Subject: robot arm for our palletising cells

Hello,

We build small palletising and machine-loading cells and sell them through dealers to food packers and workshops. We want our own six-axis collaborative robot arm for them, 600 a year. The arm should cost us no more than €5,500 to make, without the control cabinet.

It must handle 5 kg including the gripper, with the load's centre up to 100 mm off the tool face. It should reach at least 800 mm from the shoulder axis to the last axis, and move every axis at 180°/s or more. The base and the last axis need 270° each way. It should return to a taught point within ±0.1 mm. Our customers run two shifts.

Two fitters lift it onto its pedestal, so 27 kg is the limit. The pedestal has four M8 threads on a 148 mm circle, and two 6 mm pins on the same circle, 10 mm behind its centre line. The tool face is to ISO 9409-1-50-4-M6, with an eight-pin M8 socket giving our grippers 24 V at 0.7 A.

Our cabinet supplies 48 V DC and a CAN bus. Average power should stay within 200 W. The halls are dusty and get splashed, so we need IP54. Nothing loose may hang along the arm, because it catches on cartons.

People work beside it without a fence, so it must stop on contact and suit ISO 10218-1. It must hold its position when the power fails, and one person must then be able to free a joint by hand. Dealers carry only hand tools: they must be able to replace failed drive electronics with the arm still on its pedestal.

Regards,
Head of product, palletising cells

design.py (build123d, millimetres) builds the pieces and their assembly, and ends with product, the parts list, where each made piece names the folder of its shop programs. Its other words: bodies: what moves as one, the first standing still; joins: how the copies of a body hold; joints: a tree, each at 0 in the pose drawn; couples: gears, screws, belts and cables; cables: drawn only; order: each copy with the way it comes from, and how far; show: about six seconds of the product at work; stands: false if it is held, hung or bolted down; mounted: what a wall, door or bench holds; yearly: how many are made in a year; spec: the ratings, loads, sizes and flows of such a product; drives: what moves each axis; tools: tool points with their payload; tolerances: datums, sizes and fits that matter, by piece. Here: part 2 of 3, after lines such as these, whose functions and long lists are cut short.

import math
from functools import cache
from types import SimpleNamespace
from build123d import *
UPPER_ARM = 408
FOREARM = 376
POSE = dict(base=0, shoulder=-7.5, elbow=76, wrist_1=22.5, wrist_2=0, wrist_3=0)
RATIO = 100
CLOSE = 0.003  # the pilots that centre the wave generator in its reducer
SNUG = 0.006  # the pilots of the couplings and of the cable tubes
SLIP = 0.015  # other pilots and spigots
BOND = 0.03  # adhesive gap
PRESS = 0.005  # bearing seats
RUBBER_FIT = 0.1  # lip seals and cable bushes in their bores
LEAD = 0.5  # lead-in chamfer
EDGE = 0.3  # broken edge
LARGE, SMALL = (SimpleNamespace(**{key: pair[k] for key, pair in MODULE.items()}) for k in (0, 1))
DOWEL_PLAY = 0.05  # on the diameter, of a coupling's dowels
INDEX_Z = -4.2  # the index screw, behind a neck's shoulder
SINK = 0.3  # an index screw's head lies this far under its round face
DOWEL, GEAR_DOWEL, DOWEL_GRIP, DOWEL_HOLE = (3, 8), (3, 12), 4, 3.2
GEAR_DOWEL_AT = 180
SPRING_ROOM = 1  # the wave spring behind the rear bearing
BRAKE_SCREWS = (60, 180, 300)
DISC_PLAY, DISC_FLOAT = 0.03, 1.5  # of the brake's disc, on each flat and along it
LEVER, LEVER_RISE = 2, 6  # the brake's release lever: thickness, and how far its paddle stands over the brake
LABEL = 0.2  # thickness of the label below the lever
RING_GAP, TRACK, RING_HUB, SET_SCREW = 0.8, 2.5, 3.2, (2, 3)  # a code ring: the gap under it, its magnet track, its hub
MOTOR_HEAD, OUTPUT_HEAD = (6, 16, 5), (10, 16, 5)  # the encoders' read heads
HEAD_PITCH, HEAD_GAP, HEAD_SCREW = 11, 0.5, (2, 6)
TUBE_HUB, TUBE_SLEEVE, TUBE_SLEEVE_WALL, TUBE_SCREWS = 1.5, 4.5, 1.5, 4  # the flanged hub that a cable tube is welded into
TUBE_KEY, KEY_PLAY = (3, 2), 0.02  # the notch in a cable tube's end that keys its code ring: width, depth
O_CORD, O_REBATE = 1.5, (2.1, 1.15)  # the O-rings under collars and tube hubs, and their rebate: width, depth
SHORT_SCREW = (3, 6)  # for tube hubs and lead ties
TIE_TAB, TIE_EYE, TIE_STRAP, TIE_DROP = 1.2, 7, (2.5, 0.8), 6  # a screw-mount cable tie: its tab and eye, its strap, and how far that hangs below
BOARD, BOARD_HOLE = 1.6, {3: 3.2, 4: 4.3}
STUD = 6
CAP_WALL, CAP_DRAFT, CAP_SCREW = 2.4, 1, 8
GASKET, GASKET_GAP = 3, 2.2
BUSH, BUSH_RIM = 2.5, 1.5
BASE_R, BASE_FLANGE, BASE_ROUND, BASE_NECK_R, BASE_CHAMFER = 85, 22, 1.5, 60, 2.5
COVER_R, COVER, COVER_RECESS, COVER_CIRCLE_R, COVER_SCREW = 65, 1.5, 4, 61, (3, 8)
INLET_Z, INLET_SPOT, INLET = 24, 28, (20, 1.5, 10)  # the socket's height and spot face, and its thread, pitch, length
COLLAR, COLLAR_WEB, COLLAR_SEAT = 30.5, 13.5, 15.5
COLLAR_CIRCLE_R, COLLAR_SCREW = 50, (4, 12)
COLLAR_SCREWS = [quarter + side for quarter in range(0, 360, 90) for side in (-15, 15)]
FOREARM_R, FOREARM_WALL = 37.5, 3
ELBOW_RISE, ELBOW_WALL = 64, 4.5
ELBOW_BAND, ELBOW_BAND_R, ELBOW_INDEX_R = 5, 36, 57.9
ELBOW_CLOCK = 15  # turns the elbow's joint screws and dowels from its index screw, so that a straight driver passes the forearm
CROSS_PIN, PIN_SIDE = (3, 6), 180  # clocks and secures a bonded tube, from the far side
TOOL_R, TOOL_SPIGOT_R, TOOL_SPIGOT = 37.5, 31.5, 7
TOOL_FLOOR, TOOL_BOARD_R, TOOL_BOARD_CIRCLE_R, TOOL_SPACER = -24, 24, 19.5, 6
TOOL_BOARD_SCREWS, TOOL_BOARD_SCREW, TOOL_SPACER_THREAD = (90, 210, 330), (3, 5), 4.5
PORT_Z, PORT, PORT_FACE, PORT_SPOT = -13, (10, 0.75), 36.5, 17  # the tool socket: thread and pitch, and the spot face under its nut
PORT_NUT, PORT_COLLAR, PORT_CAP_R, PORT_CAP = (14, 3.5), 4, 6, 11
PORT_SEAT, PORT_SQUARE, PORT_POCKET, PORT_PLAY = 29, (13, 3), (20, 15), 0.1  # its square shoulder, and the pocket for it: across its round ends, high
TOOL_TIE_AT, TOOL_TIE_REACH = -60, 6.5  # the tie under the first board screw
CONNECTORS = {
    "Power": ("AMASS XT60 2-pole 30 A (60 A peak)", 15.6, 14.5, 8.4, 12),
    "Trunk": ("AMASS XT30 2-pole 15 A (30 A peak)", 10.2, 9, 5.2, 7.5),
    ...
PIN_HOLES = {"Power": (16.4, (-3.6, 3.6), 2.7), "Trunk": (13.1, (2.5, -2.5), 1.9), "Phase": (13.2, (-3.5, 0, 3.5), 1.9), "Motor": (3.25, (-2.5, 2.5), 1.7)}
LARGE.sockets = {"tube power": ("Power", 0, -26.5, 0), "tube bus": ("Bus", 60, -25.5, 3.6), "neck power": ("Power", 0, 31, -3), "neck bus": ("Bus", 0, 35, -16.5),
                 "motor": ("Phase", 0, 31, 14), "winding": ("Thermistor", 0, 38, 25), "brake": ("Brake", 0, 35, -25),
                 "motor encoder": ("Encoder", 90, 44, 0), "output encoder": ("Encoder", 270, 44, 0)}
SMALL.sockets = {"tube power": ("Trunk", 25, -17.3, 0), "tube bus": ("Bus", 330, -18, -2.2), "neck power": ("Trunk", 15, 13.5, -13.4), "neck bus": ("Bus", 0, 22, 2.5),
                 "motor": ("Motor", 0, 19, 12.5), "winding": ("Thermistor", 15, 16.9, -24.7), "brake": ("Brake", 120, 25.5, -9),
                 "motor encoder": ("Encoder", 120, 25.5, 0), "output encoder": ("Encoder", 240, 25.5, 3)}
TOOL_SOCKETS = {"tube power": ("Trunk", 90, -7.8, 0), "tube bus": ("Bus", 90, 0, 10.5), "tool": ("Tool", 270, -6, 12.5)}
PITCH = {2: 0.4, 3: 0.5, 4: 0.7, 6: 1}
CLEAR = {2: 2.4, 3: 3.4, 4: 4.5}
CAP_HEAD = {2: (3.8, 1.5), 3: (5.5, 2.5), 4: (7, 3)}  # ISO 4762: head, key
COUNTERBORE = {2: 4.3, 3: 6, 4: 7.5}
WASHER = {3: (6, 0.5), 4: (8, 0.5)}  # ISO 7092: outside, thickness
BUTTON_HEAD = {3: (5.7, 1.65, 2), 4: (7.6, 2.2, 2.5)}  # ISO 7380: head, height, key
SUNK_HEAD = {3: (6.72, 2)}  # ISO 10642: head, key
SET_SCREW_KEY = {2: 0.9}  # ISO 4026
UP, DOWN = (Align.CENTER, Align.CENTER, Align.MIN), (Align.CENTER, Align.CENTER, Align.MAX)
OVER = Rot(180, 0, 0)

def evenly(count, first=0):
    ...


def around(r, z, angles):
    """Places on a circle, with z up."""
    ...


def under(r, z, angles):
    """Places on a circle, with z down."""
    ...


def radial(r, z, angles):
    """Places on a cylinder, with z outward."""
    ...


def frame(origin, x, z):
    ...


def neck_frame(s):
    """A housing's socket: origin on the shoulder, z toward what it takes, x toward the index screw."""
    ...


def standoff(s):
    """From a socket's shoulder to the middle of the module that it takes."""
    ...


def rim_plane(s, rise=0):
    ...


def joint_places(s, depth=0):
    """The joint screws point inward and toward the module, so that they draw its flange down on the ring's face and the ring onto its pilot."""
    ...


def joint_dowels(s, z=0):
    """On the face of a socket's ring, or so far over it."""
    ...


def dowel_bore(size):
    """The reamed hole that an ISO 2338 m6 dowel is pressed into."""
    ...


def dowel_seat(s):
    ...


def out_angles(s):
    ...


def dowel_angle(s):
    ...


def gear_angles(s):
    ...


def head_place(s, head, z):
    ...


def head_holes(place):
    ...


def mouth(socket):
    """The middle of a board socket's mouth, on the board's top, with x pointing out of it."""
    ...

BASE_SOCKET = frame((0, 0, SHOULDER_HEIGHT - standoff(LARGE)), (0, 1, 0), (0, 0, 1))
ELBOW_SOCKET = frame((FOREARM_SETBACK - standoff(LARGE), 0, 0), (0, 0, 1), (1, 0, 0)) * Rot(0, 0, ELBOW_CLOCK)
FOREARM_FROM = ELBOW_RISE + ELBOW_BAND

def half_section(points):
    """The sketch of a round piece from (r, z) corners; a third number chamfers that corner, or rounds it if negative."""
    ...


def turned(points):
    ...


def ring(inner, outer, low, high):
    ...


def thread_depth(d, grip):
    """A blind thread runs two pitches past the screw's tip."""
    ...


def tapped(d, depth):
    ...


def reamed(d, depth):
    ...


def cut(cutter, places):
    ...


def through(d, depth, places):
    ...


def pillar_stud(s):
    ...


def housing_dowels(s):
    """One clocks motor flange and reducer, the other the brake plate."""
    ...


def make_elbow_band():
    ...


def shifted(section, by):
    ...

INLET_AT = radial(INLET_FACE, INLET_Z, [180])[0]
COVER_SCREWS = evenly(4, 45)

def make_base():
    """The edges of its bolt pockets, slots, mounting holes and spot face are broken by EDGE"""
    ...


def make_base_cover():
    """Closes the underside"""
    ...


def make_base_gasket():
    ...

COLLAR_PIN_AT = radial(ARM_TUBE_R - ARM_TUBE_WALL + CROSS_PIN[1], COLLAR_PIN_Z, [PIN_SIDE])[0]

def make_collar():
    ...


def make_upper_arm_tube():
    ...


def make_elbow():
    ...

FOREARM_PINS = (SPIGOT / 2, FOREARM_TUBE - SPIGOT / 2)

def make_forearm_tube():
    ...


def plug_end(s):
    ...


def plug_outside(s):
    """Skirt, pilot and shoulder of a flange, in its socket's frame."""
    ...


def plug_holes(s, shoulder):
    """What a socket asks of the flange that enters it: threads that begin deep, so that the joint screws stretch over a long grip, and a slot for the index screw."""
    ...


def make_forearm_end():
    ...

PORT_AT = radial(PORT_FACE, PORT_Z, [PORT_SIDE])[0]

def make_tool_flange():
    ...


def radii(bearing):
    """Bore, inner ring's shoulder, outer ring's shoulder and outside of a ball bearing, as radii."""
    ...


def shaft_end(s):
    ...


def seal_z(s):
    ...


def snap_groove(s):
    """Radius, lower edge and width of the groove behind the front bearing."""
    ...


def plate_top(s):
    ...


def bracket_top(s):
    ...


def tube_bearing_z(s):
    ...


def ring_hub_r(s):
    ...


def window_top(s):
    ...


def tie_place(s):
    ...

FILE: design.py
def flange_floor(s):
    """The floor of the recess that clears the wave generator's screws."""
    return s.cam[0] - s.cam_screw[0] - 1.5


def seal_floor(s):
    """The floor of the output seal's pocket."""
    return flange_floor(s) - LEAD - s.out_seal[2]


def flange_end(s):
    return plug_end(s) - standoff(s)


def sleeve_r(s):
    return s.tube_r + TUBE_SLEEVE_WALL


def tube_screws(s, z):
    return under(s.tube_circle_r, z, out_angles(s)[::s.joint_screws // TUBE_SCREWS])


def flange_top(s):
    return s.ring + s.shoulder - standoff(s)


TUBE_THREAD = thread_depth(SHORT_SCREW[0], SHORT_SCREW[1] - TUBE_HUB)


def output_flange_section(s):
    """Its shoulder takes the circular spline. It closes the grease room at the front: flange sealant on the spline, and a lip seal on the wave generator's sleeve."""
    seat, seal, recess, spline = sleeve_r(s), s.out_seal[1] / 2, s.cam_circle_r + s.cam_screw[0] + 1.5, s.spline_r + SLIP
    rebate, depth = seat + O_REBATE[0], s.out_web + O_REBATE[1]
    return [(s.throat_r + 0.3, flange_end(s)), *shifted(plug_outside(s), -standoff(s)), (s.shoulder_r, flange_top(s), EDGE), (spline, flange_top(s), LEAD), (spline, s.gear_face),
            (recess, s.gear_face, EDGE), (recess, flange_floor(s)), (seal, flange_floor(s), LEAD), (seal, seal_floor(s)),
            (seat, seal_floor(s), EDGE), (seat, depth, EDGE), (rebate, depth), (rebate, s.out_web), (s.throat_r + 0.3, s.out_web)]


def output_flange(s):
    d = s.out_screw[0]
    with BuildPart() as piece:
        revolve(half_section(output_flange_section(s)), Axis.Z)
        through(COUNTERBORE[d], s.out_seat - s.out_web, under(s.out_circle_r, s.out_web, out_angles(s)))
        through(CLEAR[d], s.gear_face - s.out_web, under(s.out_circle_r, s.out_web, out_angles(s)))
        cut(reamed(dowel_bore(DOWEL), DOWEL_GRIP), around(s.out_circle_r, s.gear_face, [dowel_angle(s)]))
        through(s.joint_dowel[0] + DOWEL_PLAY, s.shoulder, joint_dowels(s, s.shoulder - standoff(s)))
        cut(tapped(SHORT_SCREW[0], TUBE_THREAD), tube_screws(s, s.out_web))
        plug_holes(s, -standoff(s))
    return piece.part


def make_large_output_flange():
    return output_flange(LARGE)


def make_small_output_flange():
    return output_flange(SMALL)


def output_ring_z(s):
    return tube_bearing_z(s) + s.tube_bearing[3]


def tube_end(s):
    return output_ring_z(s) + 0.5 + RING_HUB


def cable_tube(s):
    """Ground tube, wide enough for the plugs of its lead. It turns with the output, keeps the wires off the motor shaft, and brings the output's angle to the rear."""
    with BuildPart() as piece:
        add(ring(s.tube_bore_r, s.tube_r, s.out_web, tube_end(s)))
        with Locations((s.tube_r, 0, tube_end(s))):
            Box(s.tube_r, TUBE_KEY[0], TUBE_KEY[1], align=DOWN, mode=Mode.SUBTRACT)
    return piece.part


def make_large_cable_tube():
    return cable_tube(LARGE)


def make_small_cable_tube():
    return cable_tube(SMALL)


def tube_hub_section(s, stock=0):
    """The tube is laser-welded into the sleeve. stock: what is left on the sleeve and the flange's face, which are then ground true to the tube."""
    low, face, top, pilot, bore = s.out_web - TUBE_HUB, s.out_web + stock, s.out_web + TUBE_SLEEVE, sleeve_r(s) - SNUG + stock, s.tube_r + SNUG
    return [(s.tube_bore_r, low, -1), (s.tube_hub_r, low, EDGE), (s.tube_hub_r, face), (pilot, face), (pilot, top, LEAD), (bore, top, EDGE), (bore, s.out_web), (s.tube_bore_r, s.out_web)]


def tube_hub(s):
    with BuildPart() as piece:
        revolve(half_section(tube_hub_section(s)), Axis.Z)
        through(CLEAR[SHORT_SCREW[0]], TUBE_HUB, tube_screws(s, s.out_web - TUBE_HUB))
    return piece.part


def make_large_tube_hub():
    return tube_hub(LARGE)


def make_small_tube_hub():
    return tube_hub(SMALL)


def board_flats(s):
    """(angle, distance) of the straight edges that the cables pass."""
    return [(0, s.pocket_r - 1), *((angle, s.board_r - 4) for angle in s.heads)]


def pin_holes(sockets):
    for socket in (socket for socket in sockets.values() if socket[0] in PIN_HOLES):
        behind, across, d = PIN_HOLES[socket[0]]
        with Locations(*[mouth(socket) * Pos(-behind, k, -BOARD) for k in across]):
            add(Face(Wire.make_circle(d / 2)), mode=Mode.SUBTRACT)


def drive_board(s):
    with BuildPart() as piece:
        with BuildSketch():
            Circle(s.board_r)
            Circle(s.tube_bore_r, mode=Mode.SUBTRACT)
            for angle, distance in board_flats(s):
                with Locations(*around(distance + 10, 0, [angle])):
                    Rectangle(20, 2 * s.board_r, mode=Mode.SUBTRACT)
            with Locations(*around(s.cap_circle_r, 0, s.cap_screws)):
                Circle(BOARD_HOLE[s.pillar] / 2, mode=Mode.SUBTRACT)
            pin_holes(s.sockets)
        extrude(amount=BOARD)
    return piece.part


def make_large_drive_board():
    return drive_board(LARGE)


def make_small_drive_board():
    return drive_board(SMALL)


def make_tool_board():
    with BuildPart() as piece:
        with BuildSketch():
            Circle(TOOL_BOARD_R)
            with Locations(*around(TOOL_BOARD_CIRCLE_R, 0, TOOL_BOARD_SCREWS)):
                Circle(BOARD_HOLE[TOOL_BOARD_SCREW[0]] / 2, mode=Mode.SUBTRACT)
            pin_holes(TOOL_SOCKETS)
        extrude(amount=BOARD)
    return piece.part


# ---------------------------------------------------------------- bought units of a module, in the module's frame

FLEX_WALL = 0.6


def o_ring_groove(s):
    """Middle radius, width and depth. The ring clings to the inner wall, a little stretched."""
    bore, cord = s.o_ring
    return bore / 2 + RUBBER_FIT + 0.7 * cord, 1.4 * cord, 0.75 * cord


def flexspline(s):
    """The thin hat, held by its brim."""
    middle, width, depth = o_ring_groove(s)
    inner, brim, top = s.teeth_r - FLEX_WALL, middle - width / 2 - 1, s.gear_back
    with BuildPart() as piece:
        revolve(half_section([(inner, s.cam[0]), (s.teeth_r, s.cam[0]), (s.teeth_r, top - 1.4), (brim, top - 1.4), (brim, top - s.brim), (s.bore_r - CLOSE, top - s.brim), (s.bore_r - CLOSE, top, EDGE),
                              (middle + width / 2, top), (middle + width / 2, top - depth), (middle - width / 2, top - depth), (middle - width / 2, top),
                              (brim, top), (brim, top - 0.8), (inner, top - 0.8)]), Axis.Z)
        through(CLEAR[s.gear_screw[0]], s.brim, around(s.gear_circle_r, top, gear_angles(s)))
        through(DOWEL_HOLE, s.brim, around(s.gear_circle_r, top, [GEAR_DOWEL_AT]))
    return piece.part


def roller_track(s, r):
    middle, half = (s.bearing_face + s.gear_back - s.brim) / 2, 0.065 * s.race_r
    return [(r, middle - half), (r + half, middle), (r, middle + half)]


def bearing_outer_ring(s):
    top = s.gear_back - s.brim
    with BuildPart() as piece:
        revolve(half_section([(s.race_r + 0.1, top), (s.bore_r - CLOSE, top), (s.bore_r - CLOSE, s.bearing_face, EDGE), (s.race_r + 0.1, s.bearing_face)] + roller_track(s, s.race_r + 0.1)), Axis.Z)
        through(CLEAR[s.gear_screw[0]], top - s.bearing_face, around(s.gear_circle_r, top, gear_angles(s)))
        through(DOWEL_HOLE, DOWEL_GRIP, around(s.gear_circle_r, top, [GEAR_DOWEL_AT]))
    return piece.part


def out_thread(s):
    return thread_depth(s.out_screw[0], s.out_seat + s.out_screw[1] - s.bearing_face) + 0.5


def bearing_inner_ring(s):
    """With its crossed rollers. A lip centres the circular spline, and the output screws clamp flange and spline to this ring."""
    top, bore, lip = s.gear_back - s.brim - 0.5, s.teeth_r + 1, s.bearing_face - 1.5
    with BuildPart() as piece:
        revolve(half_section([(bore, top), (bore, s.bearing_face), (s.spline_r, s.bearing_face), (s.spline_r, lip), (s.race_r, lip)] + roller_track(s, s.race_r) + [(s.race_r, top)]), Axis.Z)
        through(s.out_screw[0], out_thread(s), under(s.out_circle_r, s.bearing_face, out_angles(s)))
    return piece.part


def circular_spline(s):
    with BuildPart() as piece:
        revolve(half_section([(s.spline_pilot_r, s.gear_face), (s.spline_r, s.gear_face, EDGE), (s.spline_r, s.bearing_face), (s.teeth_r + 0.1, s.bearing_face),
                              (s.teeth_r + 0.1, s.gear_face + 2), (s.spline_pilot_r, s.gear_face + 2)]), Axis.Z)
        through(CLEAR[s.out_screw[0]], s.bearing_face - s.gear_face, under(s.out_circle_r, s.gear_face, out_angles(s)))
        through(DOWEL[0] + 0.1, DOWEL[1] - DOWEL_GRIP + 1, under(s.out_circle_r, s.gear_face, [dowel_angle(s)]))
    return piece.part


def wave_generator(s):
    """The oval cam in its thin ball bearing, drawn round, with a ground sleeve for the output seal."""
    (low, high), sleeve, nose, outer = s.cam, s.out_seal[0] / 2, seal_floor(s) + 1, s.teeth_r - FLEX_WALL - 0.1
    with BuildPart() as piece:
        revolve(half_section([(s.cam_bore_r, nose), (sleeve, nose, LEAD), (sleeve, low), (outer, low, EDGE), (outer, high, EDGE), (s.cam_pilot_r, high), (s.cam_pilot_r, high - 1.5), (s.cam_bore_r, high - 1.5)]), Axis.Z)
        through(CLEAR[s.cam_screw[0]], high - low, around(s.cam_circle_r, high, evenly(s.cam_screws)))
    return piece.part


def stator(s):
    """A stack with 18 wound teeth."""
    inner, outer = s.rotor_r + s.air_gap + 1.5, s.stator_r - 2.5
    with BuildPart() as piece:
        add(ring(s.rotor_r + s.air_gap, s.stator_r - BOND, *s.stack))
        with BuildSketch(Plane.XY.offset(s.stack[0] - s.winding)):
            with PolarLocations((inner + outer) / 2 - 0.3, 18):
                Rectangle(outer - inner - 0.6, 0.3 * inner)
        extrude(amount=s.stack[1] - s.stack[0] + 2 * s.winding)
    return piece.part


def rotor(s):
    """16 magnets on a steel yoke, whose nose backs the front bearing."""
    bore, nose = radii(s.front_bearing)[0], s.front_z + s.front_bearing[3]
    with BuildPart() as piece:
        revolve(half_section([(bore, nose, EDGE), (s.seal[0] / 2, nose), (s.seal[0] / 2, s.stack[0]), (s.rotor_r, s.stack[0]), (s.rotor_r, s.stack[1]), (bore, s.stack[1])]), Axis.Z)
        with Locations(*around(s.rotor_r, s.stack[0], evenly(16))):
            Box(3, 0.8, s.stack[1] - s.stack[0], align=UP, mode=Mode.SUBTRACT)
    return piece.part


def hub_r(s):
    return radii(s.rear_bearing)[0] + 3


def disc_r(s):
    return s.brake_circle_r - s.brake_screw[0] - 0.5


def brake_body(s):
    """Coil, springs, armature and end plate."""
    (low, high), inner = s.brake, hub_r(s) + 0.5
    with BuildPart() as piece:
        revolve(half_section([(inner, low), (s.brake_r, low, EDGE), (s.brake_r, high, EDGE), (inner, high), (inner, low + 4.2), (disc_r(s) + 0.5, low + 4.2), (disc_r(s) + 0.5, low + 1.8), (inner, low + 1.8)]), Axis.Z)
        through(CLEAR[s.brake_screw[0]], high - low, around(s.brake_circle_r, high, BRAKE_SCREWS))
    return piece.part


def brake_lever(s):
    """With the cap off, a finger presses the paddle inward: that lifts the armature, and the joint is free without any power until it is let go."""
    low, top, inner = s.brake[0] + 5, s.brake[1] + LEVER_RISE, s.lever_r - LEVER
    with BuildPart() as piece:
        with BuildSketch(Plane.XZ.rotated((0, 0, s.lever_at))):
            Polygon((s.brake_r, low), (s.lever_r, low), (s.lever_r, top), (inner, top), (inner, low + LEVER), (s.brake_r, low + LEVER), align=None)
        extrude(amount=s.lever_width / 2, both=True)
    return piece.part


def release_label(s):
    """Stuck to the barrel below the lever and clear of the cap, so that it can be read with the cap on or off."""
    (width, height), inner = s.label, s.r + BOND
    with BuildPart() as piece:
        add(ring(inner, inner + LABEL, s.label_z - height / 2, s.label_z + height / 2))
        with Locations(*around(s.r, s.label_z, [s.lever_at])):
            Box(s.r, width, 2 * height, mode=Mode.INTERSECT)
    return piece.part


def brake_disc(s):
    """Slides on the shaft's flats, so that the armature presses it against the end plate."""
    low = s.brake[0]
    with BuildPart() as piece:
        revolve(half_section([(0, low + 0.5), (hub_r(s), low + 0.5), (hub_r(s), low + 2), (disc_r(s), low + 2), (disc_r(s), low + 4), (hub_r(s), low + 4), (hub_r(s), low + s.hub), (0, low + s.hub)]), Axis.Z)
        with BuildSketch(Plane.XY.offset(low)):
            Circle(radii(s.rear_bearing)[0])
            Rectangle(s.flats + 2 * DISC_PLAY, 2 * s.flats, mode=Mode.INTERSECT)
        extrude(amount=s.hub, mode=Mode.SUBTRACT)
    return piece.part


def motor_set_screws(s, r):
    return radial(r, shaft_end(s) - RING_HUB / 2, s.set_screws)


def jacking_threads(s):
    """Two screws in these bear on the bracket's boss, and lift the output's code ring off for service."""
    return around(s.code_ring_r - TRACK - 1.5, tube_end(s), (90, 270))


def motor_code_ring(s):
    low, hub = s.brake[1] + RING_GAP, ring_hub_r(s)
    with BuildPart() as piece:
        revolve(half_section([(s.code_seat_r, low, EDGE), (s.code_ring_r, low), (s.code_ring_r, low + TRACK), (hub, low + TRACK), (hub, shaft_end(s)), (s.code_seat_r, shaft_end(s))]), Axis.Z)
        through(SET_SCREW[0], hub - s.code_seat_r + 0.5, motor_set_screws(s, hub))
    return piece.part


def output_code_ring(s):
    """Its hub runs in the bracket's bearing and steadies the cable tube. A lug keys it to the tube's notch, and retaining compound fills the play.
    Its track hangs down round the boss, level with the read head."""
    (seat, shoulder, _, _), bore, low = radii(s.tube_bearing), s.tube_r + SLIP, output_ring_z(s)
    web, track = tube_end(s) - RING_HUB, s.code_ring_r - TRACK
    with BuildPart() as piece:
        revolve(half_section([(bore, tube_bearing_z(s), EDGE), (seat - PRESS, tube_bearing_z(s), EDGE), (seat - PRESS, low), (shoulder, low), (shoulder, web), (track, web),
                              (track, web - TRACK), (s.code_ring_r, web - TRACK), (s.code_ring_r, tube_end(s), EDGE), (bore, tube_end(s))]), Axis.Z)
        with Locations((s.tube_bore_r, 0, tube_end(s))):
            Box(shoulder - s.tube_bore_r, TUBE_KEY[0] - KEY_PLAY, TUBE_KEY[1] - 0.5, align=(Align.MIN, Align.CENTER, Align.MAX))
        through(SET_SCREW[0], RING_HUB, jacking_threads(s))
    return piece.part


def read_head(head):
    with BuildPart() as piece:
        with BuildSketch():
            RectangleRounded(head[0], head[1], 1.5)
        extrude(amount=head[2])
        holes = head_holes(Pos(0, 0, head[2]))
        if head is MOTOR_HEAD:
            through(HEAD_SCREW[0], head[2], holes)
        else:
            through(CLEAR[HEAD_SCREW[0]], head[2], holes)
            through(4.1, HEAD_SCREW[0], holes)
    return piece.part


def ball_track(bearing, play=0):
    """Where the two rings of a bearing meet, with the groove that its balls run in."""
    _, bore, outside, width = bearing
    r, depth = bore / 2 + 0.16 * (outside - bore), 0.07 * (outside - bore)
    return [(r + 4 * play, 0), (r + 4 * play, width / 2 - depth + 3 * play), (r - depth + play, width / 2), (r + 4 * play, width / 2 + depth - 3 * play), (r + 4 * play, width)]


def inner_ring(bearing):
    _, bore, _, width = bearing
    return turned([(bore / 2, width), (bore / 2, 0)] + ball_track(bearing))


def outer_ring(bearing):
    """With balls and seals."""
    _, _, outside, width = bearing
    return turned([(outside / 2, width, EDGE), (outside / 2, 0, EDGE)] + ball_track(bearing, 0.05))


def lip_seal(size):
    """Its open side, at z = 0, faces the grease."""
    lip, outer, width = size[0] / 2, size[1] / 2 + RUBBER_FIT, size[2]
    return turned([(outer - 0.9, 0), (outer, 0), (outer, width), (lip + 0.8, width), (lip - 0.15, 0.8), (lip + 0.5, 0.6), (lip + 1.3, width - 1), (outer - 0.9, width - 1)])


def wave_spring(s):
    """Clings in the brake plate's bore, and preloads the rear bearing; drawn flat, and 0.2 into what it presses."""
    _, _, lip, seat = radii(s.rear_bearing)
    return ring(lip, seat + CLOSE, -0.2, SPRING_ROOM)


def snap_ring(s):
    """Holds the front bearing against the wave generator's thrust."""
    groove, width, thick = s.snap_ring
    with BuildPart() as piece:
        add(ring(groove / 2 - width, groove / 2, 0, thick))
        Box(groove, 2 * width, thick, align=(Align.MIN, Align.CENTER, Align.MIN), mode=Mode.SUBTRACT)
    return piece.part


LANES = (60, -60, 180)  # the holes of a cable bush, from the way that the power socket faces


def cable_bush(s):
    """A slit plug whose three flared holes grip the wires, drawn as these stretch them. Its rim, above z = 0, takes their pull."""
    outer, hole = s.tube_bore_r + RUBBER_FIT, max(s.wires) / 2
    with BuildPart() as piece:
        revolve(half_section([(0, BUSH_RIM), (outer + BUSH_RIM, BUSH_RIM, EDGE), (outer + BUSH_RIM, 0), (outer, 0), (outer, -BUSH, LEAD), (0, -BUSH)]), Axis.Z)
        cut(turned([(0, BUSH_RIM), (hole + LEAD, BUSH_RIM), (hole, 0), (hole, -BUSH), (0, -BUSH)]), around(s.lane_r, 0, LANES))
    return piece.part


def bundle_r(wires):
    """The circle on which three wires touch each other."""
    return 0.6 * max(wires)


def tie_bore_r(wires):
    return bundle_r(wires) + max(wires) / 2


def lead_tie(s, wires):
    """Screwed to the encoder bracket, with its strap round the three wires that come up from the neck."""
    (width, thick), reach, bore = TIE_STRAP, s.tie_r - s.brake_circle_r, tie_bore_r(wires)
    lock = reach - bore - thick / 2
    with BuildPart() as piece:
        Cylinder(TIE_EYE / 2, TIE_TAB, align=UP)
        with BuildSketch(Plane.XZ):
            Polygon((0, 0), (lock - TIE_TAB, 0), (lock - TIE_TAB, -TIE_DROP), (lock, -TIE_DROP), (lock, TIE_TAB), (0, TIE_TAB), align=None)
        extrude(amount=TIE_EYE / 4, both=True)
        with Locations((reach, 0, -TIE_DROP)):
            add(ring(bore, bore + thick, -width / 2, width / 2))
        through(CLEAR[SHORT_SCREW[0]], TIE_TAB, [Pos(0, 0, TIE_TAB)])
    return piece.part


def make_tool_tie():
    """Lies on the tool board, under one of its screws."""
    (width, thick), bore = TIE_STRAP, tie_bore_r(SMALL.wires)
    with BuildPart() as piece:
        Cylinder(TIE_EYE / 2, TIE_TAB, align=UP)
        Box(TOOL_TIE_REACH, width, thick / 2, align=(Align.MIN, Align.CENTER, Align.MIN))
        with Locations(Pos(TOOL_TIE_REACH, 0, bore + thick + 0.1) * Rot(90, 0, 0)):
            add(ring(bore, bore + thick, -width / 2, width / 2))
        through(CLEAR[SHORT_SCREW[0]], TIE_TAB, [Pos(0, 0, TIE_TAB)])
    return piece.part


def o_ring(bore, cord):
    with BuildPart() as piece:
        Torus((bore + cord) / 2, cord / 2)
    return piece.part


PILLAR_THREAD = 6.5


def pillar(s, length, stud, depth=PILLAR_THREAD):
    """A hexagon spacer standing on z = 0, with a stud below and a thread above."""
    with BuildPart() as piece:
        with BuildSketch():
            RegularPolygon(s.pillar_af / 2, 6, major_radius=False)
        extrude(amount=length)
        Cylinder(s.pillar / 2, stud, align=DOWN)
        through(s.pillar, depth, [Pos(0, 0, length)])
    return piece.part


# ---------------------------------------------------------------- fasteners and connectors

def screw(head, length, d, top, key):
    """A head's outline on a shank that points down, with its hexagon socket."""
    with BuildPart() as piece:
        revolve(half_section([(0, top), *head, (d / 2, -length, 0.12 * d), (0, -length)]), Axis.Z)
        with BuildSketch(Plane.XY.offset(top)):
            RegularPolygon(key / 2, 6, major_radius=False)
        extrude(amount=-0.42 * d, mode=Mode.SUBTRACT)
    return piece.part


@cache
def cap_screw(d, length):
    head, key = CAP_HEAD[d]
    return screw([(head / 2, d, 0.1 * d), (head / 2, 0), (d / 2, 0)], length, d, d, key)


def washer_screw(d, length):
    """A cap screw with a captive washer, whose underside is its origin."""
    (head, key), (washer, thick) = CAP_HEAD[d], WASHER[d]
    return screw([(head / 2, d + thick, 0.1 * d), (head / 2, thick), (washer / 2, thick), (washer / 2, 0), (d / 2, 0)], length - thick, d, d + thick, key)


@cache
def button_screw(d, length):
    head, height, key = BUTTON_HEAD[d]
    return screw([(0.62 * key, height), (head / 2, 0.6 * height, -0.2 * head), (head / 2, 0), (d / 2, 0)], length, d, height, key)


@cache
def sunk_screw(d, length):
    head, key = SUNK_HEAD[d]
    return screw([(head / 2, 0), (d / 2, (d - head) / 2)], length, d, 0, key)


@cache
def set_screw(d, length):
    return screw([(d / 2, 0)], length, d, 0, SET_SCREW_KEY[d])


@cache
def dowel(d, length):
    return turned([(0, 0), (d / 2, 0, 0.1 * d), (d / 2, length, 0.1 * d), (0, length)])


def pocket_of(kind):
    """The keyed opening of a socket: across y and up z, from the mouth at x = 0."""
    width, _, height, _ = CONNECTORS[kind][1:]
    half, top = width / 2 - 0.8, height - 0.7
    with BuildSketch(Plane.YZ) as opening:
        Polygon((-half, 0.7), (half, 0.7), (half, top), (1.2 - half, top), (-half, top - 1.2), align=None)
    return opening.sketch


def board_socket(kind):
    """A right-angle header on a board, its mouth toward +x"""
    width, depth, height, _ = CONNECTORS[kind][1:]
    with BuildPart() as piece:
        Box(depth, width, height, align=(Align.MAX, Align.CENTER, Align.MIN))
        extrude(pocket_of(kind), 0.6 * depth, dir=(-1, 0, 0), mode=Mode.SUBTRACT)
    return piece.part


def plug(kind):
    _, depth, _, proud = CONNECTORS[kind][1:]
    with BuildPart() as piece:
        extrude(pocket_of(kind), 0.6 * depth, dir=(-1, 0, 0))
        extrude(pocket_of(kind), proud, dir=(1, 0, 0))
    return piece.part


def make_base_socket():
    """A round receptacle that is screwed in from outside"""
    r, length = INLET[0] / 2, INLET[2]
    with BuildPart() as piece:
        revolve(half_section([(0, -length), (r, -length, LEAD), (r, 0), (r + 3, 0), (r + 3, 4, LEAD), (r - 2, 4), (r - 2, -6), (0, -6)]), Axis.Z)
        with Locations(*around(4.5, -6, evenly(6))):
            Cylinder(0.8, 7, align=UP)
        with Locations((r - 2, 0, -6)):  # the key
            Box(2, 2, 10, align=UP)
    return piece.part


PORT_WALL = PORT_FACE - PORT_SEAT


def make_tool_socket():
    """Goes in from inside with its lead and plug on, and takes a nut outside."""
    r = PORT[0] / 2
    with BuildPart() as piece:
        revolve(half_section([(0, -PORT_WALL), (r, -PORT_WALL), (r, PORT_COLLAR, LEAD), (4, PORT_COLLAR), (4, PORT_CAP - 2, LEAD), (2.8, PORT_CAP - 2), (2.8, 2), (0, 2)]), Axis.Z)
        with Locations((0, 0, -PORT_WALL)):
            Box(PORT_SQUARE[0], PORT_SQUARE[0], PORT_SQUARE[1], align=DOWN)
        with Locations(*around(1.7, 2, evenly(7)), Pos(0, 0, 2)):
            Cylinder(0.3, 4, align=UP)
    return piece.part


def make_tool_socket_nut():
    flats, height = PORT_NUT
    with BuildPart() as piece:
        with BuildSketch():
            RegularPolygon(flats / 2, 6, major_radius=False)
        extrude(amount=height)
        add(turned([(PORT[0] / 2, 0), (PORT_SPOT / 2, 0), (PORT_SPOT / 2, height - 1), (flats / 2 - 0.2, height), (PORT[0] / 2, height)]), mode=Mode.INTERSECT)
    return piece.part


def make_tool_socket_cap():
    return turned([(4, PORT_COLLAR), (PORT_CAP_R, PORT_COLLAR, EDGE), (PORT_CAP_R, PORT_CAP, -1), (0, PORT_CAP), (0, PORT_CAP - 1.5), (4, PORT_CAP - 1.5)])


# ---------------------------------------------------------------- the chain of axes

def turn(angle):
    return Rot(0, 0, angle)


def taken(s, socket):
    """The frame of the output side of the module that a socket takes."""
    return socket * Pos(0, 0, standoff(s))


def giving(s, output):
    """The frame of the socket that a module's output enters."""
    return output * Pos(0, 0, -standoff(s))


OUT_1 = taken(LARGE, BASE_SOCKET)
J1 = OUT_1 * turn(POSE["base"] - 90)
OUT_2 = taken(LARGE, J1 * neck_frame(LARGE))
J2 = OUT_2 * turn(POSE["shoulder"])
J3 = J2 * Pos(UPPER_ARM, 0, 0) * turn(180)
OUT_3 = J3 * turn(POSE["elbow"] - 180 + ELBOW_CLOCK)
FORE = giving(LARGE, OUT_3) * ELBOW_SOCKET.inverse()
J4 = FORE * frame((0, 0, FOREARM), (0, 0, -1), (-1, 0, 0))
OUT_4 = J4 * turn(-POSE["wrist_1"])
J5 = giving(SMALL, OUT_4) * neck_frame(SMALL).inverse()
OUT_5 = J5 * turn(POSE["wrist_2"] + 90)
J6 = giving(SMALL, OUT_5) * neck_frame(SMALL).inverse()
OUT_6 = J6 * turn(POSE["wrist_3"])
TOOL = giving(SMALL, OUT_6)

LINKS = ["base", "shoulder", "upper arm", "forearm", "wrist 1", "wrist 2", "tool"]


def axis(number, joint, s, at, out, case, output, way=1):
    """A joint module: the frames of its housing and of its output side, and the links that these belong to."""
    return SimpleNamespace(number=number, joint=joint, s=s, at=at, out=out, case=case, output=output, rotor=f"J{number} rotor", way=way, socket=giving(s, out))


AXES = [axis(1, "base", LARGE, J1, OUT_1, "shoulder", "base"),
        axis(2, "shoulder", LARGE, J2, OUT_2, "upper arm", "shoulder"),
        axis(3, "elbow", LARGE, J3, OUT_3, "upper arm", "forearm"),
        axis(4, "wrist_1", SMALL, J4, OUT_4, "forearm", "wrist 1", -1),
        axis(5, "wrist_2", SMALL, J5, OUT_5, "wrist 1", "wrist 2"),
        axis(6, "wrist_3", SMALL, J6, OUT_6, "wrist 2", "tool")]
COLLARS = [j * neck_frame(LARGE) for j in (J2, J3)]
WRIST_SOCKET = J4 * neck_frame(SMALL)
TOOL_BOARD = TOOL * Pos(0, 0, TOOL_FLOOR + TOOL_SPACER)
TOOL_TIE = TOOL_BOARD * Pos(around(TOOL_BOARD_CIRCLE_R, BOARD, TOOL_BOARD_SCREWS)[0].position) * turn(TOOL_TIE_AT)


# ---------------------------------------------------------------- the list of pieces

PIECES, MAKERS, COPIES = {}, {}, {}
HERE = [Location()]
GREY, BAND = "#c3c6cc paint", "#9d9fb2 rubber"


def made(name, maker, material, finish, **more):
    PIECES[name], MAKERS[name] = dict(folder=name.lower().replace(" ", "_"), material=material, finish=finish, **more), maker


def bought(name, maker, sold_as, finish="steel", **more):
    PIECES[name], MAKERS[name] = dict(bought=sold_as, finish=finish, **more), maker


def fastener(name, standard, size, finish="blackened steel"):
    shape = {"ISO4762": cap_screw, "ISO7380": button_screw, "ISO10642": sunk_screw, "ISO4026": set_screw, "ISO2338": dowel}[standard]
    bought(name, lambda: shape(*size), f"{standard} {'' if shape is dowel else 'M'}{size[0]}x{size[1]}", finish)


def thread(d, place, length, male=False, pitch=None):
    return {"male": male, "d": d, "pitch": pitch or PITCH[d], "from": tuple(place.position), "to": tuple((place * Pos(0, 0, -length)).position)}


def standoff_piece(name, s, length, stud, depth=PILLAR_THREAD):
    bought(name, lambda: pillar(s, length, stud, depth), f"hexagon standoff M{s.pillar} x {length:g}, male-female, stud {stud:g} with a locking nylon patch", "zinc steel", material="steel",
           grams=round(0.006 * s.pillar_af**2 * length, 1), threads=[thread(s.pillar, Location(), stud, male=True), thread(s.pillar, Pos(0, 0, length), depth)])


def sealing_ring(name, bore, cord):
    bought(name, lambda: o_ring(bore, cord), f"ORING {bore:g}x{cord:g}", "black rubber", material="rubber NBR")


def cable_tie(name, maker, wires):
    bought(name, maker, f"releasable screw-mount cable tie for M{SHORT_SCREW[0]}, strap {TIE_STRAP[0]} wide, closed round a bundle of {2 * tie_bore_r(wires):.1f} mm", "black plastic", material="PA6", grams=0.3)


def put(name, body, at, places=HERE, tag=None):
    """Adds copies of a piece to a body, and gives their names."""
    known = COPIES.setdefault(name, [])
    new = [SimpleNamespace(name=f"{name}-{len(known) + k + 1}", place=at * place, body=body, tag=tag) for k, place in enumerate(places)]
    known += new
    return [copy.name for copy in new]


def copies(name):
    shape = MAKERS[name]()
    return [copy.place * shape for copy in COPIES[name]]

def module_pieces(s):
    n, large = s.name, s is LARGE
    own = lambda piece: globals()[f"make_{n.lower()}_{piece}"]
    by_size = lambda pair: pair[0 if large else 1]
    made(f"{n} housing", own("housing"), "aluminium A356", GREY)  # like base and elbow, heat treated to T6 at the foundry
    made(f"{n} cap", own("cap"), "PC-ABS V0", "#c3c6cc plastic")
    made(f"{n} gasket", own("gasket"), "foam", "dark grey foam")
    made(f"{n} band", own("band"), "rubber NBR", BAND)
    made(f"{n} motor shaft", own("motor_shaft"), "alloy steel 42CrMo4", "steel")
    made(f"{n} motor flange", own("motor_flange"), "aluminium 6061-T6", "aluminium")
    made(f"{n} brake plate", own("brake_plate"), "aluminium 6061-T6", "aluminium")
    made(f"{n} encoder bracket", own("encoder_bracket"), "aluminium 6061-T6", "aluminium")
    made(f"{n} output flange", own("output_flange"), "aluminium 7075-T6", "aluminium")
    made(f"{n} cable tube", own("cable_tube"), "stainless steel 304", "stainless steel")
    made(f"{n} tube hub", own("tube_hub"), "stainless steel 304", "stainless steel")
    made(f"{n} drive board", own("drive_board"), "FR4", "green")
    # Outside, bolt circles and ratings are those of the SHG series. The bolt-on wave generator, the dowel holes and size 25's twelve output threads are ordered to drawing
    gear = f"strain wave reducer, SHG type, size {s.gear_size}, {RATIO}:1, with crossed roller bearing and bolt-on wave generator"
    bought(f"{n} flexspline", lambda: flexspline(s), gear, material="steel", grams=by_size((115, 45)))
    bought(f"{n} output bearing outer ring", lambda: bearing_outer_ring(s), gear, material="steel", grams=by_size((450, 140)))
    bought(f"{n} output bearing inner ring", lambda: bearing_inner_ring(s), gear, material="steel", grams=by_size((500, 135)),
           threads=[thread(s.out_screw[0], p, out_thread(s)) for p in under(s.out_circle_r, s.bearing_face, out_angles(s))])
    bought(f"{n} circular spline", lambda: circular_spline(s), gear, material="steel", grams=by_size((190, 65)))
    bought(f"{n} wave generator", lambda: wave_generator(s), gear, material="steel", grams=by_size((135, 40)))
    motor = f"frameless servo motor {2 * s.stator_r:g} x {s.stack[1] - s.stack[0]:g}, 48 V {s.watts} W, {s.torque} N m at {s.amps} A, 4000 rpm, with thermistor"
    bought(f"{n} stator", lambda: stator(s), motor, "copper", material="steel", grams=by_size((805, 172)))
    bought(f"{n} rotor", lambda: rotor(s), motor, "dark grey steel", material="steel", grams=by_size((233, 50)))
    brake = f"spring-applied power-off brake {s.brake_torque} N m, 48 V {by_size((6, 3))} W, with hand release"
    bought(f"{n} brake", lambda: brake_body(s), brake, "blackened steel", material="steel", grams=by_size((310, 110)))
    bought(f"{n} brake disc", lambda: brake_disc(s), brake, material="steel", grams=by_size((35, 14)))
    bought(f"{n} brake release lever", lambda: brake_lever(s), brake, "zinc steel", material="steel", grams=by_size((3.5, 1.5)))
    bought(f"{n} release label", lambda: release_label(s), f"self-adhesive polyester label {s.label[0]} x {s.label[1]}, printed: Prop the arm before pressing the brake lever. The joint drops",
           "yellow plastic", material="PET", grams=by_size((0.2, 0.1)))
    code_ring = lambda bore, tracks: f"magnetic encoder ring {2 * s.code_ring_r:g} x {2 * bore:g}, {tracks}"
    bought(f"{n} motor encoder ring", lambda: motor_code_ring(s), code_ring(s.code_seat_r, "absolute 16 bit, on a hub for two set screws"), "dark grey steel", material="steel", grams=by_size((24, 13)),
           threads=[thread(SET_SCREW[0], p, ring_hub_r(s) - s.code_seat_r) for p in motor_set_screws(s, ring_hub_r(s))])
    bought(f"{n} output encoder ring", lambda: output_code_ring(s), code_ring(s.tube_r, "absolute 19 bit, with a two-pole track for the turn counter, on a keyed hub"), "dark grey steel", material="steel", grams=by_size((40, 20)),
           threads=[thread(SET_SCREW[0], p, RING_HUB) for p in jacking_threads(s)])
    # The motor shaft's bearings have C3 clearance, part of which their press fits take up
    for role, size, clearance in (("front", s.front_bearing, " C3"), ("rear", s.rear_bearing, " C3"), ("tube", s.tube_bearing, "")):
        number, bore, outside, width = size
        sold_as = f"sealed ball bearing {number}-2RS{clearance}, {bore} x {outside} x {width}"
        grams = 0.0045 * (outside**2 - bore**2) * width
        bought(f"{n} {role} bearing inner ring", lambda size=size: inner_ring(size), sold_as, material="steel", grams=round(0.35 * grams, 1))
        bought(f"{n} {role} bearing outer ring", lambda size=size: outer_ring(size), sold_as, material="steel", grams=round(0.65 * grams, 1))
    for role, size in (("shaft", s.seal), ("output", s.out_seal)):
        bought(f"{n} {role} seal", lambda size=size: lip_seal(size), "radial lip seal {} x {} x {}, NBR".format(*size), "black rubber", material="rubber NBR", grams=by_size((4, 1.5)))
    bought(f"{n} snap ring", lambda: snap_ring(s), f"snap ring SB {s.front_bearing[2]} for bores", "blackened steel", material="spring steel", grams=by_size((3.7, 1)), flexible=True)
    bought(f"{n} cable bush", lambda: cable_bush(s), f"slit strain-relief grommet for a {2 * s.tube_bore_r} mm hole, gripping three wires of {max(s.wires)} mm", "black rubber", material="rubber EPDM", grams=by_size((1.6, 0.6)))
    sealing_ring(f"{n} O-ring", *s.o_ring)
    sealing_ring(f"{n} tube O-ring", 2 * sleeve_r(s), O_CORD)
    cable_tie(f"{n} lead tie", lambda: lead_tie(s, s.wires), s.wires)
    bought(f"{n} wave spring", lambda: wave_spring(s), f"overlap-type wave spring that clings in a {s.rear_bearing[2]} mm bearing bore, free height 2.5", material="spring steel", grams=0.8, flexible=True)
    # Liquid thread lock would crack the cap.
    for role, length, stud in (("board", s.board_z - plate_top(s), pillar_stud(s)), ("cap", s.cap_pillar, STUD)):
        standoff_piece(f"{n} {role} pillar, nylon patch", s, length, stud)
    for role, size in (("reducer", s.gear_screw), ("output", s.out_screw), ("wave generator", s.cam_screw), ("brake", s.brake_screw)):
        fastener(f"{n} {role} screw, thread lock", "ISO4762", size)
    d, length = s.joint_screw
    bought(f"{n} joint screw, thread lock", lambda: washer_screw(d, length), f"socket cap screw M{d} x {length}, class 12.9, with a captive hardened washer {WASHER[d][0]} x {WASHER[d][1]}", "blackened steel",
           material="alloy steel 42CrMo4", grams=by_size((2.4, 1.1)), threads=[thread(d, Location(), length - WASHER[d][1], male=True)])
    fastener(f"{n} index screw, thread lock", "ISO10642", s.index_screw)
    bought(f"{n} cap screw", lambda: button_screw(s.pillar, CAP_SCREW), f"button head sealing screw M{s.pillar} x {CAP_SCREW}, with an O-ring in the underside of its head", "stainless steel",
           material="stainless steel 304", grams=by_size((1.2, 0.6)), threads=[thread(s.pillar, Location(), CAP_SCREW, male=True)])


module_pieces(LARGE)
module_pieces(SMALL)
made("Base", make_base, "aluminium A356", GREY)
made("Base cover", make_base_cover, "aluminium 5052-H32", "aluminium")
made("Base gasket", make_base_gasket, "foam", "dark grey foam")
made("Collar", make_collar, "aluminium 6061-T6", GREY)
made("Upper arm tube", make_upper_arm_tube, "aluminium 6061-T6", GREY)
made("Elbow", make_elbow, "aluminium A356", GREY)
made("Elbow band", make_elbow_band, "rubber NBR", BAND)
made("Forearm tube", make_forearm_tube, "aluminium 6061-T6", GREY)
made("Forearm end", make_forearm_end, "aluminium 6061-T6", GREY)
made("Tool flange", make_tool_flange, "aluminium 6061-T6", "aluminium")
made("Tool board", make_tool_board, "FR4", "green")
bought("Motor read head", lambda: read_head(MOTOR_HEAD), "absolute magnetic encoder read head, 3.3 V, SPI", "black plastic", material="PBT-GF30", grams=2,
       threads=[thread(HEAD_SCREW[0], p, MOTOR_HEAD[2]) for p in head_holes(Pos(0, 0, MOTOR_HEAD[2]))])
bought("Encoder read head", lambda: read_head(OUTPUT_HEAD), "absolute multi-turn magnetic encoder read head, whose Wiegand wire counts turns without power, 3.3 V, SPI", "black plastic", material="PBT-GF30", grams=3)
bought("Base socket", make_base_socket, "circular receptacle M20, 48 V, 2 poles 30 A (60 A peak) and 4 poles 5 A, IP67, with panel seal and flying leads", "nickel", material="brass", grams=30,
       threads=[thread(INLET[0], Location(), INLET[2], male=True, pitch=INLET[1])])
bought("Tool socket", make_tool_socket, "rear-mounted circular receptacle M8, 8-pole, 24 V 1.5 A, IP67, with panel seal and flying leads", "nickel", material="brass", grams=9,
       threads=[thread(PORT[0], Pos(0, 0, PORT_COLLAR), PORT_COLLAR + 2, male=True, pitch=PORT[1]), thread(8, Pos(0, 0, PORT_CAP - 2), PORT_CAP - 2 - PORT_COLLAR, male=True, pitch=1)])
bought("Tool socket nut", make_tool_socket_nut, f"panel nut M{PORT[0]} x {PORT[1]}, {PORT_NUT[0]} across flats", "nickel", material="brass", grams=2.6,
       threads=[thread(PORT[0], Pos(0, 0, PORT_NUT[1]), PORT_NUT[1], pitch=PORT[1])])
bought("Tool socket cap", make_tool_socket_cap, "screw cap for an M8 receptacle", "nickel", material="brass", grams=4,
       threads=[thread(8, Pos(0, 0, PORT_CAP - 1.5), PORT_CAP - 1.5 - PORT_COLLAR, pitch=1)])
sealing_ring("Collar O-ring", 2 * LARGE.ring_r, O_CORD)
cable_tie("Forearm lead tie", lambda: lead_tie(SMALL, LARGE.wires), LARGE.wires)
cable_tie("Tool lead tie", make_tool_tie, SMALL.wires)
standoff_piece("Tool board spacer", SMALL, TOOL_SPACER, STUD, TOOL_SPACER_THREAD)
for kind, (sold_as, width, depth, height, proud) in CONNECTORS.items():
    bought(f"{kind} header", lambda kind=kind: board_socket(kind), f"{sold_as}, right-angle board socket", "white plastic", material="PA6", grams=round(0.002 * width * depth * height, 1))
    bought(f"{kind} plug", lambda kind=kind: plug(kind), f"{sold_as}, keyed plug", "white plastic", material="PA6", grams=round(0.001 * width * (depth + proud) * height, 1))
fastener("Read head screw, thread lock", "ISO4762", HEAD_SCREW)
fastener("Code ring set screw, thread lock", "ISO4026", SET_SCREW)
fastener("Collar screw, thread lock", "ISO4762", COLLAR_SCREW)
fastener("Cover screw, thread lock", "ISO7380", COVER_SCREW, "stainless steel")
fastener("Tool board screw, thread lock", "ISO4762", TOOL_BOARD_SCREW)
fastener("Tube screw, thread lock", "ISO7380", SHORT_SCREW)
fastener("Tie screw", "ISO7380", SHORT_SCREW)
fastener("Dowel", "ISO2338", DOWEL, "steel")
fastener("Large joint dowel", "ISO2338", LARGE.joint_dowel, "steel")
fastener("Small joint dowel", "ISO2338", SMALL.joint_dowel, "steel")
fastener("Reducer dowel", "ISO2338", GEAR_DOWEL, "steel")
fastener("Cross pin", "ISO2338", CROSS_PIN, "steel")


# ---------------------------------------------------------------- putting it together

JOINS, ORDER, LAST, DRIVES, COUPLES = [], [], [], [], []


def way(place, sign=1):
    return tuple(round(sign * v, 6) for v in Plane(place).z_dir)


def step(names, place, sign=1, travel=160):
    """These copies come in along a frame's z, from the side that sign gives."""
    return {"put": list(names), "from": way(place, sign), "travel": travel}


def one_by_one(names, travel=25):
    """Screws and pins that each come in along their own axis."""
    place = {copy.name: copy.place for name in names for copy in COPIES[name.rpartition("-")[0]]}
    return [step([name], place[name], travel=travel) for name in names]


def join(first, second, how):
    JOINS.extend([a, second[0], how] for a in first)


def connectors(sockets, body, at, board):
    """Solders a board's headers on, and gives them with the step that plugs in each lead."""
    headers, steps = [], {}
    for use, socket in sockets.items():
        header, lead = (put(f"{socket[0]} {part}", body, at * mouth(socket)) for part in ("header", "plug"))
        join(header, board, "solder")
        join(lead, header, "press")  # held by its contacts' springs or its latch
        headers += header
        steps[use] = {"put": lead, "path": [tuple(Plane(at * mouth(socket)).x_dir * (0.6 * CONNECTORS[socket[0]][2] + 0.5)), tuple(Plane(at).z_dir * 20)]}
    return headers, steps


def bush_place(s):
    return Pos(0, 0, s.board_z + BOARD) * turn(s.sockets["tube power"][1])


def build_module(j):
    """Places one module's copies, and lists their joins and the steps that build it on the bench."""
    s, n, at = j.s, j.s.name, j.at
    case = lambda name, places=HERE: put(f"{n} {name}", j.case, at, places)
    spin = lambda name, places=HERE: put(f"{n} {name}", j.rotor, at, places)
    out = lambda name, places=HERE: put(f"{n} {name}", j.output, j.out, places)
    high = lambda z: [Pos(0, 0, z)]
    rear, front = (lambda names: step(names, at)), (lambda names: step(names, at, -1))

    j.housing, stator_, flange, seal = case("housing"), case("stator"), case("motor flange"), case("shaft seal", high(seal_z(s)))
    shaft, rotor_, cam = spin("motor shaft"), spin("rotor"), spin("wave generator")
    front_bearing = spin("front bearing inner ring", high(s.front_z)), case("front bearing outer ring", high(s.front_z))
    rear_bearing = spin("rear bearing inner ring", high(s.rear_z)), case("rear bearing outer ring", high(s.rear_z))
    tube_bearing = out("tube bearing inner ring", high(tube_bearing_z(s))), case("tube bearing outer ring", high(tube_bearing_z(s)))
    flex, spline = case("flexspline"), out("circular spline")
    reducer = flex + case("output bearing outer ring") + out("output bearing inner ring") + spline + cam
    o_ring_ = case("O-ring", high(s.gear_back - o_ring_groove(s)[2] / 2))
    bracket, output, tube, hub, code_ring = case("encoder bracket"), out("output flange"), out("cable tube"), out("tube hub"), out("output encoder ring")
    tie = put("Forearm lead tie" if j.case == "forearm" else f"{n} lead tie", j.case, at * tie_place(s))
    output_seal, clip = out("output seal", [Pos(0, 0, seal_floor(s) + s.out_seal[2]) * OVER]), case("snap ring", high(snap_groove(s)[1]))
    pin = put("Dowel", j.output, j.out, around(s.out_circle_r, s.gear_face - DOWEL_GRIP, [dowel_angle(s)]))
    gear_pin, plate_pin = (put(kind, j.case, at * place * Pos(0, 0, -DOWEL_GRIP)) for kind, place in zip(("Reducer dowel", "Dowel"), housing_dowels(s)))
    motor_head, output_head = head_place(s, MOTOR_HEAD, window_top(s) - MOTOR_HEAD[2]), head_place(s, OUTPUT_HEAD, bracket_top(s))
    board, bush = case("drive board", high(s.board_z)), case("cable bush", [bush_place(s)])
    headers, plugging = connectors(s.sockets, j.case, at * Pos(0, 0, s.board_z), board)
    cap_, gasket_, label = case("cap"), case("gasket", [rim_plane(s, GASKET_GAP).location * Pos(0, 0, -GASKET)]), case("release label")

    for first, second, how in ((stator_, j.housing, "glue"), (rotor_, shaft, "glue"), (seal, flange, "press"), (front_bearing[1], flange, "press"), (front_bearing[0], shaft, "press"),
                               (rear_bearing[0], shaft, "press"), (tube_bearing[1], bracket, "press"), (tube, hub, "weld"), (pin, output, "press"), (gear_pin + plate_pin, j.housing, "press"),
                               (output_seal, output, "press"), (code_ring, tube, "glue"), (bush, board, "press"), (clip, flange, "snap"), (gasket_, cap_, "glue"), (label, j.housing, "glue")):
        join(first, second, how)
    name = f"J{j.number}"
    j.steps = [
        {"put": j.housing}, front(gear_pin), rear(plate_pin), front(stator_), front([f"@{name} rotor"]), front([f"@{name} reducer"]),
        front(spin("wave generator screw, thread lock", under(s.cam_circle_r, s.cam[0], evenly(s.cam_screws)))), rear([f"@{name} brake plate"]),
        rear(case("board pillar, nylon patch", around(s.cap_circle_r, plate_top(s), s.cap_screws))),
        front(case("reducer screw, thread lock", under(s.gear_circle_r, s.bearing_face, gear_angles(s)))),  # tightened while the shaft turns, so that the reducer centres itself
        front([f"@{name} output"]), front(out("output screw, thread lock", under(s.out_circle_r, s.out_seat, out_angles(s)))),
        front([f"@{name} tube"]), front(put("Tube screw, thread lock", j.output, j.out, tube_screws(s, s.out_web - TUBE_HUB))),
        rear(case("brake") + spin("brake disc") + case("brake release lever")),
        rear(spin("motor encoder ring")), *one_by_one(put("Code ring set screw, thread lock", j.rotor, at, motor_set_screws(s, s.code_seat_r - SLIP + SET_SCREW[1]))),
        rear([f"@{name} bracket"]), rear(case("brake screw, thread lock", around(s.brake_circle_r, bracket_top(s), BRAKE_SCREWS))),
        rear(tie), rear(put("Tie screw", j.case, at * tie_place(s), high(TIE_TAB))), rear(code_ring),
        rear(put("Encoder read head", j.case, at * output_head)),
        rear(put("Read head screw, thread lock", j.case, at, head_holes(output_head * Pos(0, 0, OUTPUT_HEAD[2] - HEAD_SCREW[0])))),
        rear([f"@{name} board"]), rear(case("cap pillar, nylon patch", around(s.cap_circle_r, s.board_z + BOARD, s.cap_screws))),
        *(plug_in for use, plug_in in plugging.items() if not use.startswith(("tube", "neck"))),
        step(label, at * radial(s.r, 0, [s.lever_at])[0], travel=40)]
    j.tube_lead = [plugging["tube power"], plugging["tube bus"], step(bush, at, travel=30)]
    j.neck_lead = [plugging["neck power"], plugging["neck bus"]]
    ORDER.extend([
        # The shaft enters the seal's lip on a tapered sleeve, which is drawn off through the empty bearing seat. The front bearing is then pressed in on both rings.
        {"group": f"{name} rotor", "steps": [{"put": flange}, front(seal), front(shaft), rear(sum(front_bearing, [])), rear(clip), rear(rotor_), rear(sum(rear_bearing, []))]},
        {"group": f"{name} reducer", "steps": [{"put": reducer}, rear(o_ring_)]},
        {"group": f"{name} brake plate", "steps": [{"put": case("brake plate")}, front(case("wave spring", high(s.rear_z + s.rear_bearing[3])))]},
        {"group": f"{name} output", "steps": [{"put": output}, rear(output_seal), rear(pin)]},
        {"group": f"{name} tube", "steps": [{"put": hub}, rear(tube), rear(out("tube O-ring", high(s.out_web + O_REBATE[1] / 2)))]},
        {"group": f"{name} bracket", "steps": [{"put": bracket}, rear(sum(tube_bearing, [])), front(put("Motor read head", j.case, at * motor_head)),
                                               rear(put("Read head screw, thread lock", j.case, at, head_holes(head_place(s, MOTOR_HEAD, bracket_top(s)))))]},
        {"group": f"{name} board", "steps": [{"put": board}, rear(headers)]},
        {"group": f"{name} cap", "steps": [{"put": cap_}, front(gasket_)]},
        {"group": name, "steps": j.steps}])
    LAST.extend([step([f"@{name} cap"], at, travel=60), step(case("cap screw", around(s.cap_circle_r, s.top - s.well, s.cap_screws)), at, travel=20)])
    # Rated is the reducer's permitted mean. Less the drag of two lip seals and two sealed bearings, the motors give it:
    # (2.1 - 0.16) N m x 101 x 0.73 = 143, and (0.31 - 0.06) N m x 101 x 0.6 = 15.1.
    DRIVES.append({"joint": j.joint, "by": stator_ + rotor_, "rated": s.rated, "peak": s.peak, "speed": s.speed, "brake": True})
    # With the flexspline held, the wave generator turns 101 times for one turn of the circular spline.
    COUPLES.append({"follows": j.rotor, "drive": j.joint, "ratio": (RATIO + 1) * (-1 if j.number < 3 else 1), "between": cam + (flex if j.number < 3 else spline), "unit": True})


def key_socket(s, body, socket, skin_r, piece, index_at=0):
    """A socket's two dowels and its index screw."""
    pins = put(f"{s.name} joint dowel", body, socket, joint_dowels(s, -dowel_seat(s)))
    join(pins, piece, "press")
    return [step(pins, socket, travel=25), *one_by_one(put(f"{s.name} index screw, thread lock", body, socket, radial(skin_r - SINK, INDEX_Z, [index_at])))]


def close_socket(s, body, socket):
    """The joint screws, tightened crosswise to 5 kN an M4 and 2.8 kN an M3, and the band that is stretched over them.
    After 8 um of bedding they keep 4.2 and 2.15 kN, and draw the shoulder down with 10.5 and 4.4 kN. With the pilot's friction it stays shut
    to 340 and 85 N m of bending; a brake stop gives 277 and 67. Friction carries the peak torque (275 and 60 N m against 204 and 36),
    and the dowels alone would carry a brake stop's, with 2.8 and 1.1 kN each."""
    screws = put(f"{s.name} joint screw, thread lock", body, socket, joint_places(s, s.joint_sink))
    return one_by_one(screws) + [{"put": put(f"{s.name} band", body, socket), "in_place": "opened"}]


def build_arm():
    for j in AXES:
        build_module(j)
    a1, a2, a3, a4, a5, a6 = AXES
    base = put("Base", "base", Location())
    collars, arm_tube = put("Collar", "upper arm", Location(), COLLARS), put("Upper arm tube", "upper arm", COLLARS[0] * Pos(0, 0, COLLAR_WEB))
    elbow, fore_tube, end = put("Elbow", "forearm", FORE), put("Forearm tube", "forearm", FORE * Pos(0, 0, FOREARM_FROM)), put("Forearm end", "forearm", WRIST_SOCKET)
    pins = put("Cross pin", "forearm", FORE, [radial(FOREARM_R - CROSS_PIN[1], FOREARM_FROM + z, [PIN_SIDE])[0] for z in FOREARM_PINS])
    collar_pins = put("Cross pin", "upper arm", Location(), [at * COLLAR_PIN_AT * Pos(0, 0, -CROSS_PIN[1]) for at in COLLARS])
    tool, tool_board = put("Tool flange", "tool", TOOL), put("Tool board", "tool", TOOL_BOARD)
    headers, plugging = connectors(TOOL_SOCKETS, "tool", TOOL_BOARD, tool_board)
    join(collars, arm_tube, "glue")
    join(elbow + end, fore_tube, "glue")
    join(pins, fore_tube, "press")
    for pin, collar in zip(collar_pins, collars):
        join([pin], [collar], "press")

    def fit_collar(j, at, collar):
        """On the bench, where a straight driver reaches the screws; the tube is bonded in afterwards."""
        j.steps += [step(names, at, travel=40) for names in (put("Collar O-ring", "upper arm", at * Pos(0, 0, O_REBATE[1] / 2)), [collar],
                                                             put("Collar screw, thread lock", "upper arm", at, around(COLLAR_CIRCLE_R, COLLAR_SEAT, COLLAR_SCREWS)))]

    # J2 to J5 leave the bench with their lead plugged in and bushed. As the arm is joined, its free end is drawn through the next neck by a cord,
    # laid straight with the joint at mid travel, tied and plugged in. J1's lead is the base socket's own, and J6's is plugged in and tied in the
    # open tool flange: these two are drawn up their tubes, and bushed and plugged in under the cap.
    for j in AXES:
        j.steps += key_socket(j.s, j.case, j.at * neck_frame(j.s), j.s.neck_r, j.housing) + ([] if j in (a1, a6) else j.tube_lead)
    for j, at, collar in zip((a2, a3), COLLARS, collars):
        fit_collar(j, at, collar)
    ORDER.extend([
        {"group": "upper arm", "steps": [{"put": arm_tube}, step(["@J2"], COLLARS[0], -1, 40), step(["@J3"], COLLARS[1], -1, 40), *one_by_one(collar_pins), *a2.neck_lead, *a3.neck_lead]},
        {"group": "forearm", "steps": [{"put": elbow}, {"put": put("Elbow band", "forearm", FORE * Pos(0, 0, ELBOW_RISE)), "in_place": "opened"}, step(fore_tube, FORE, travel=40), step(end, FORE, travel=40),
                                       *one_by_one(pins), *key_socket(LARGE, "forearm", a3.socket, ELBOW_INDEX_R, elbow, -ELBOW_CLOCK)]},
        {"group": "tool board", "steps": [{"put": tool_board}, step(headers, TOOL)]},
        {"group": "tool", "steps": [{"put": tool}, {"put": put("Tool socket", "tool", TOOL * PORT_AT), "path": [tuple(Plane(TOOL * PORT_AT).z_dir * -21), tuple(Plane(TOOL).z_dir * 40)]},
                                    *one_by_one(put("Tool socket nut", "tool", TOOL * PORT_AT) + put("Tool socket cap", "tool", TOOL * PORT_AT)),
                                    step(put("Tool board spacer", "tool", TOOL, around(TOOL_BOARD_CIRCLE_R, TOOL_FLOOR, TOOL_BOARD_SCREWS)), TOOL, travel=50), step(["@tool board"], TOOL, travel=50),
                                    step(put("Tool board screw, thread lock", "tool", TOOL_BOARD, around(TOOL_BOARD_CIRCLE_R, BOARD, TOOL_BOARD_SCREWS[1:])), TOOL, travel=50),
                                    step(put("Tool lead tie", "tool", TOOL_TIE), TOOL, travel=50), step(put("Tie screw", "tool", TOOL_TIE * Pos(0, 0, TIE_TAB)), TOOL, travel=50),
                                    *plugging.values(), *key_socket(SMALL, "tool", TOOL, TOOL_R, tool)]},
        {"group": "base", "steps": [{"put": base}, *one_by_one(put("Base socket", "base", INLET_AT)), *key_socket(LARGE, "base", BASE_SOCKET, BASE_NECK_R, base),
                                    step(["@J1"], a1.at, travel=40), *close_socket(LARGE, "base", a1.socket), *a1.tube_lead,
                                    step(put("Base gasket", "base", Pos(0, 0, COVER_RECESS + (GASKET_GAP - GASKET) / 2)), Location(), -1, 20),
                                    step(put("Base cover", "base", Pos(0, 0, COVER_RECESS - COVER)), Location(), -1, 20),
                                    step(put("Cover screw, thread lock", "base", Location(), under(COVER_CIRCLE_R, COVER_RECESS - COVER, COVER_SCREWS)), Location(), -1, 20)]},
        {"put": ["@base"]},
        step(["@upper arm"], a2.at, travel=40), *close_socket(LARGE, "shoulder", a2.socket), *a1.neck_lead,
        step(["@forearm"], a3.at, -1, 40), *close_socket(LARGE, "forearm", a3.socket),
        step(["@J4"], FORE, travel=40), *close_socket(SMALL, "forearm", WRIST_SOCKET), *a4.neck_lead,
        step(["@J5"], a4.at, -1, 40), *close_socket(SMALL, "wrist 1", a4.socket), *a5.neck_lead,
        step(["@J6"], a5.at, -1, 40), *close_socket(SMALL, "wrist 2", a5.socket), *a6.neck_lead,
        step(["@tool"], a6.at, -1, 40), *close_socket(SMALL, "tool", a6.socket), *a6.tube_lead,
        *LAST])


build_arm()
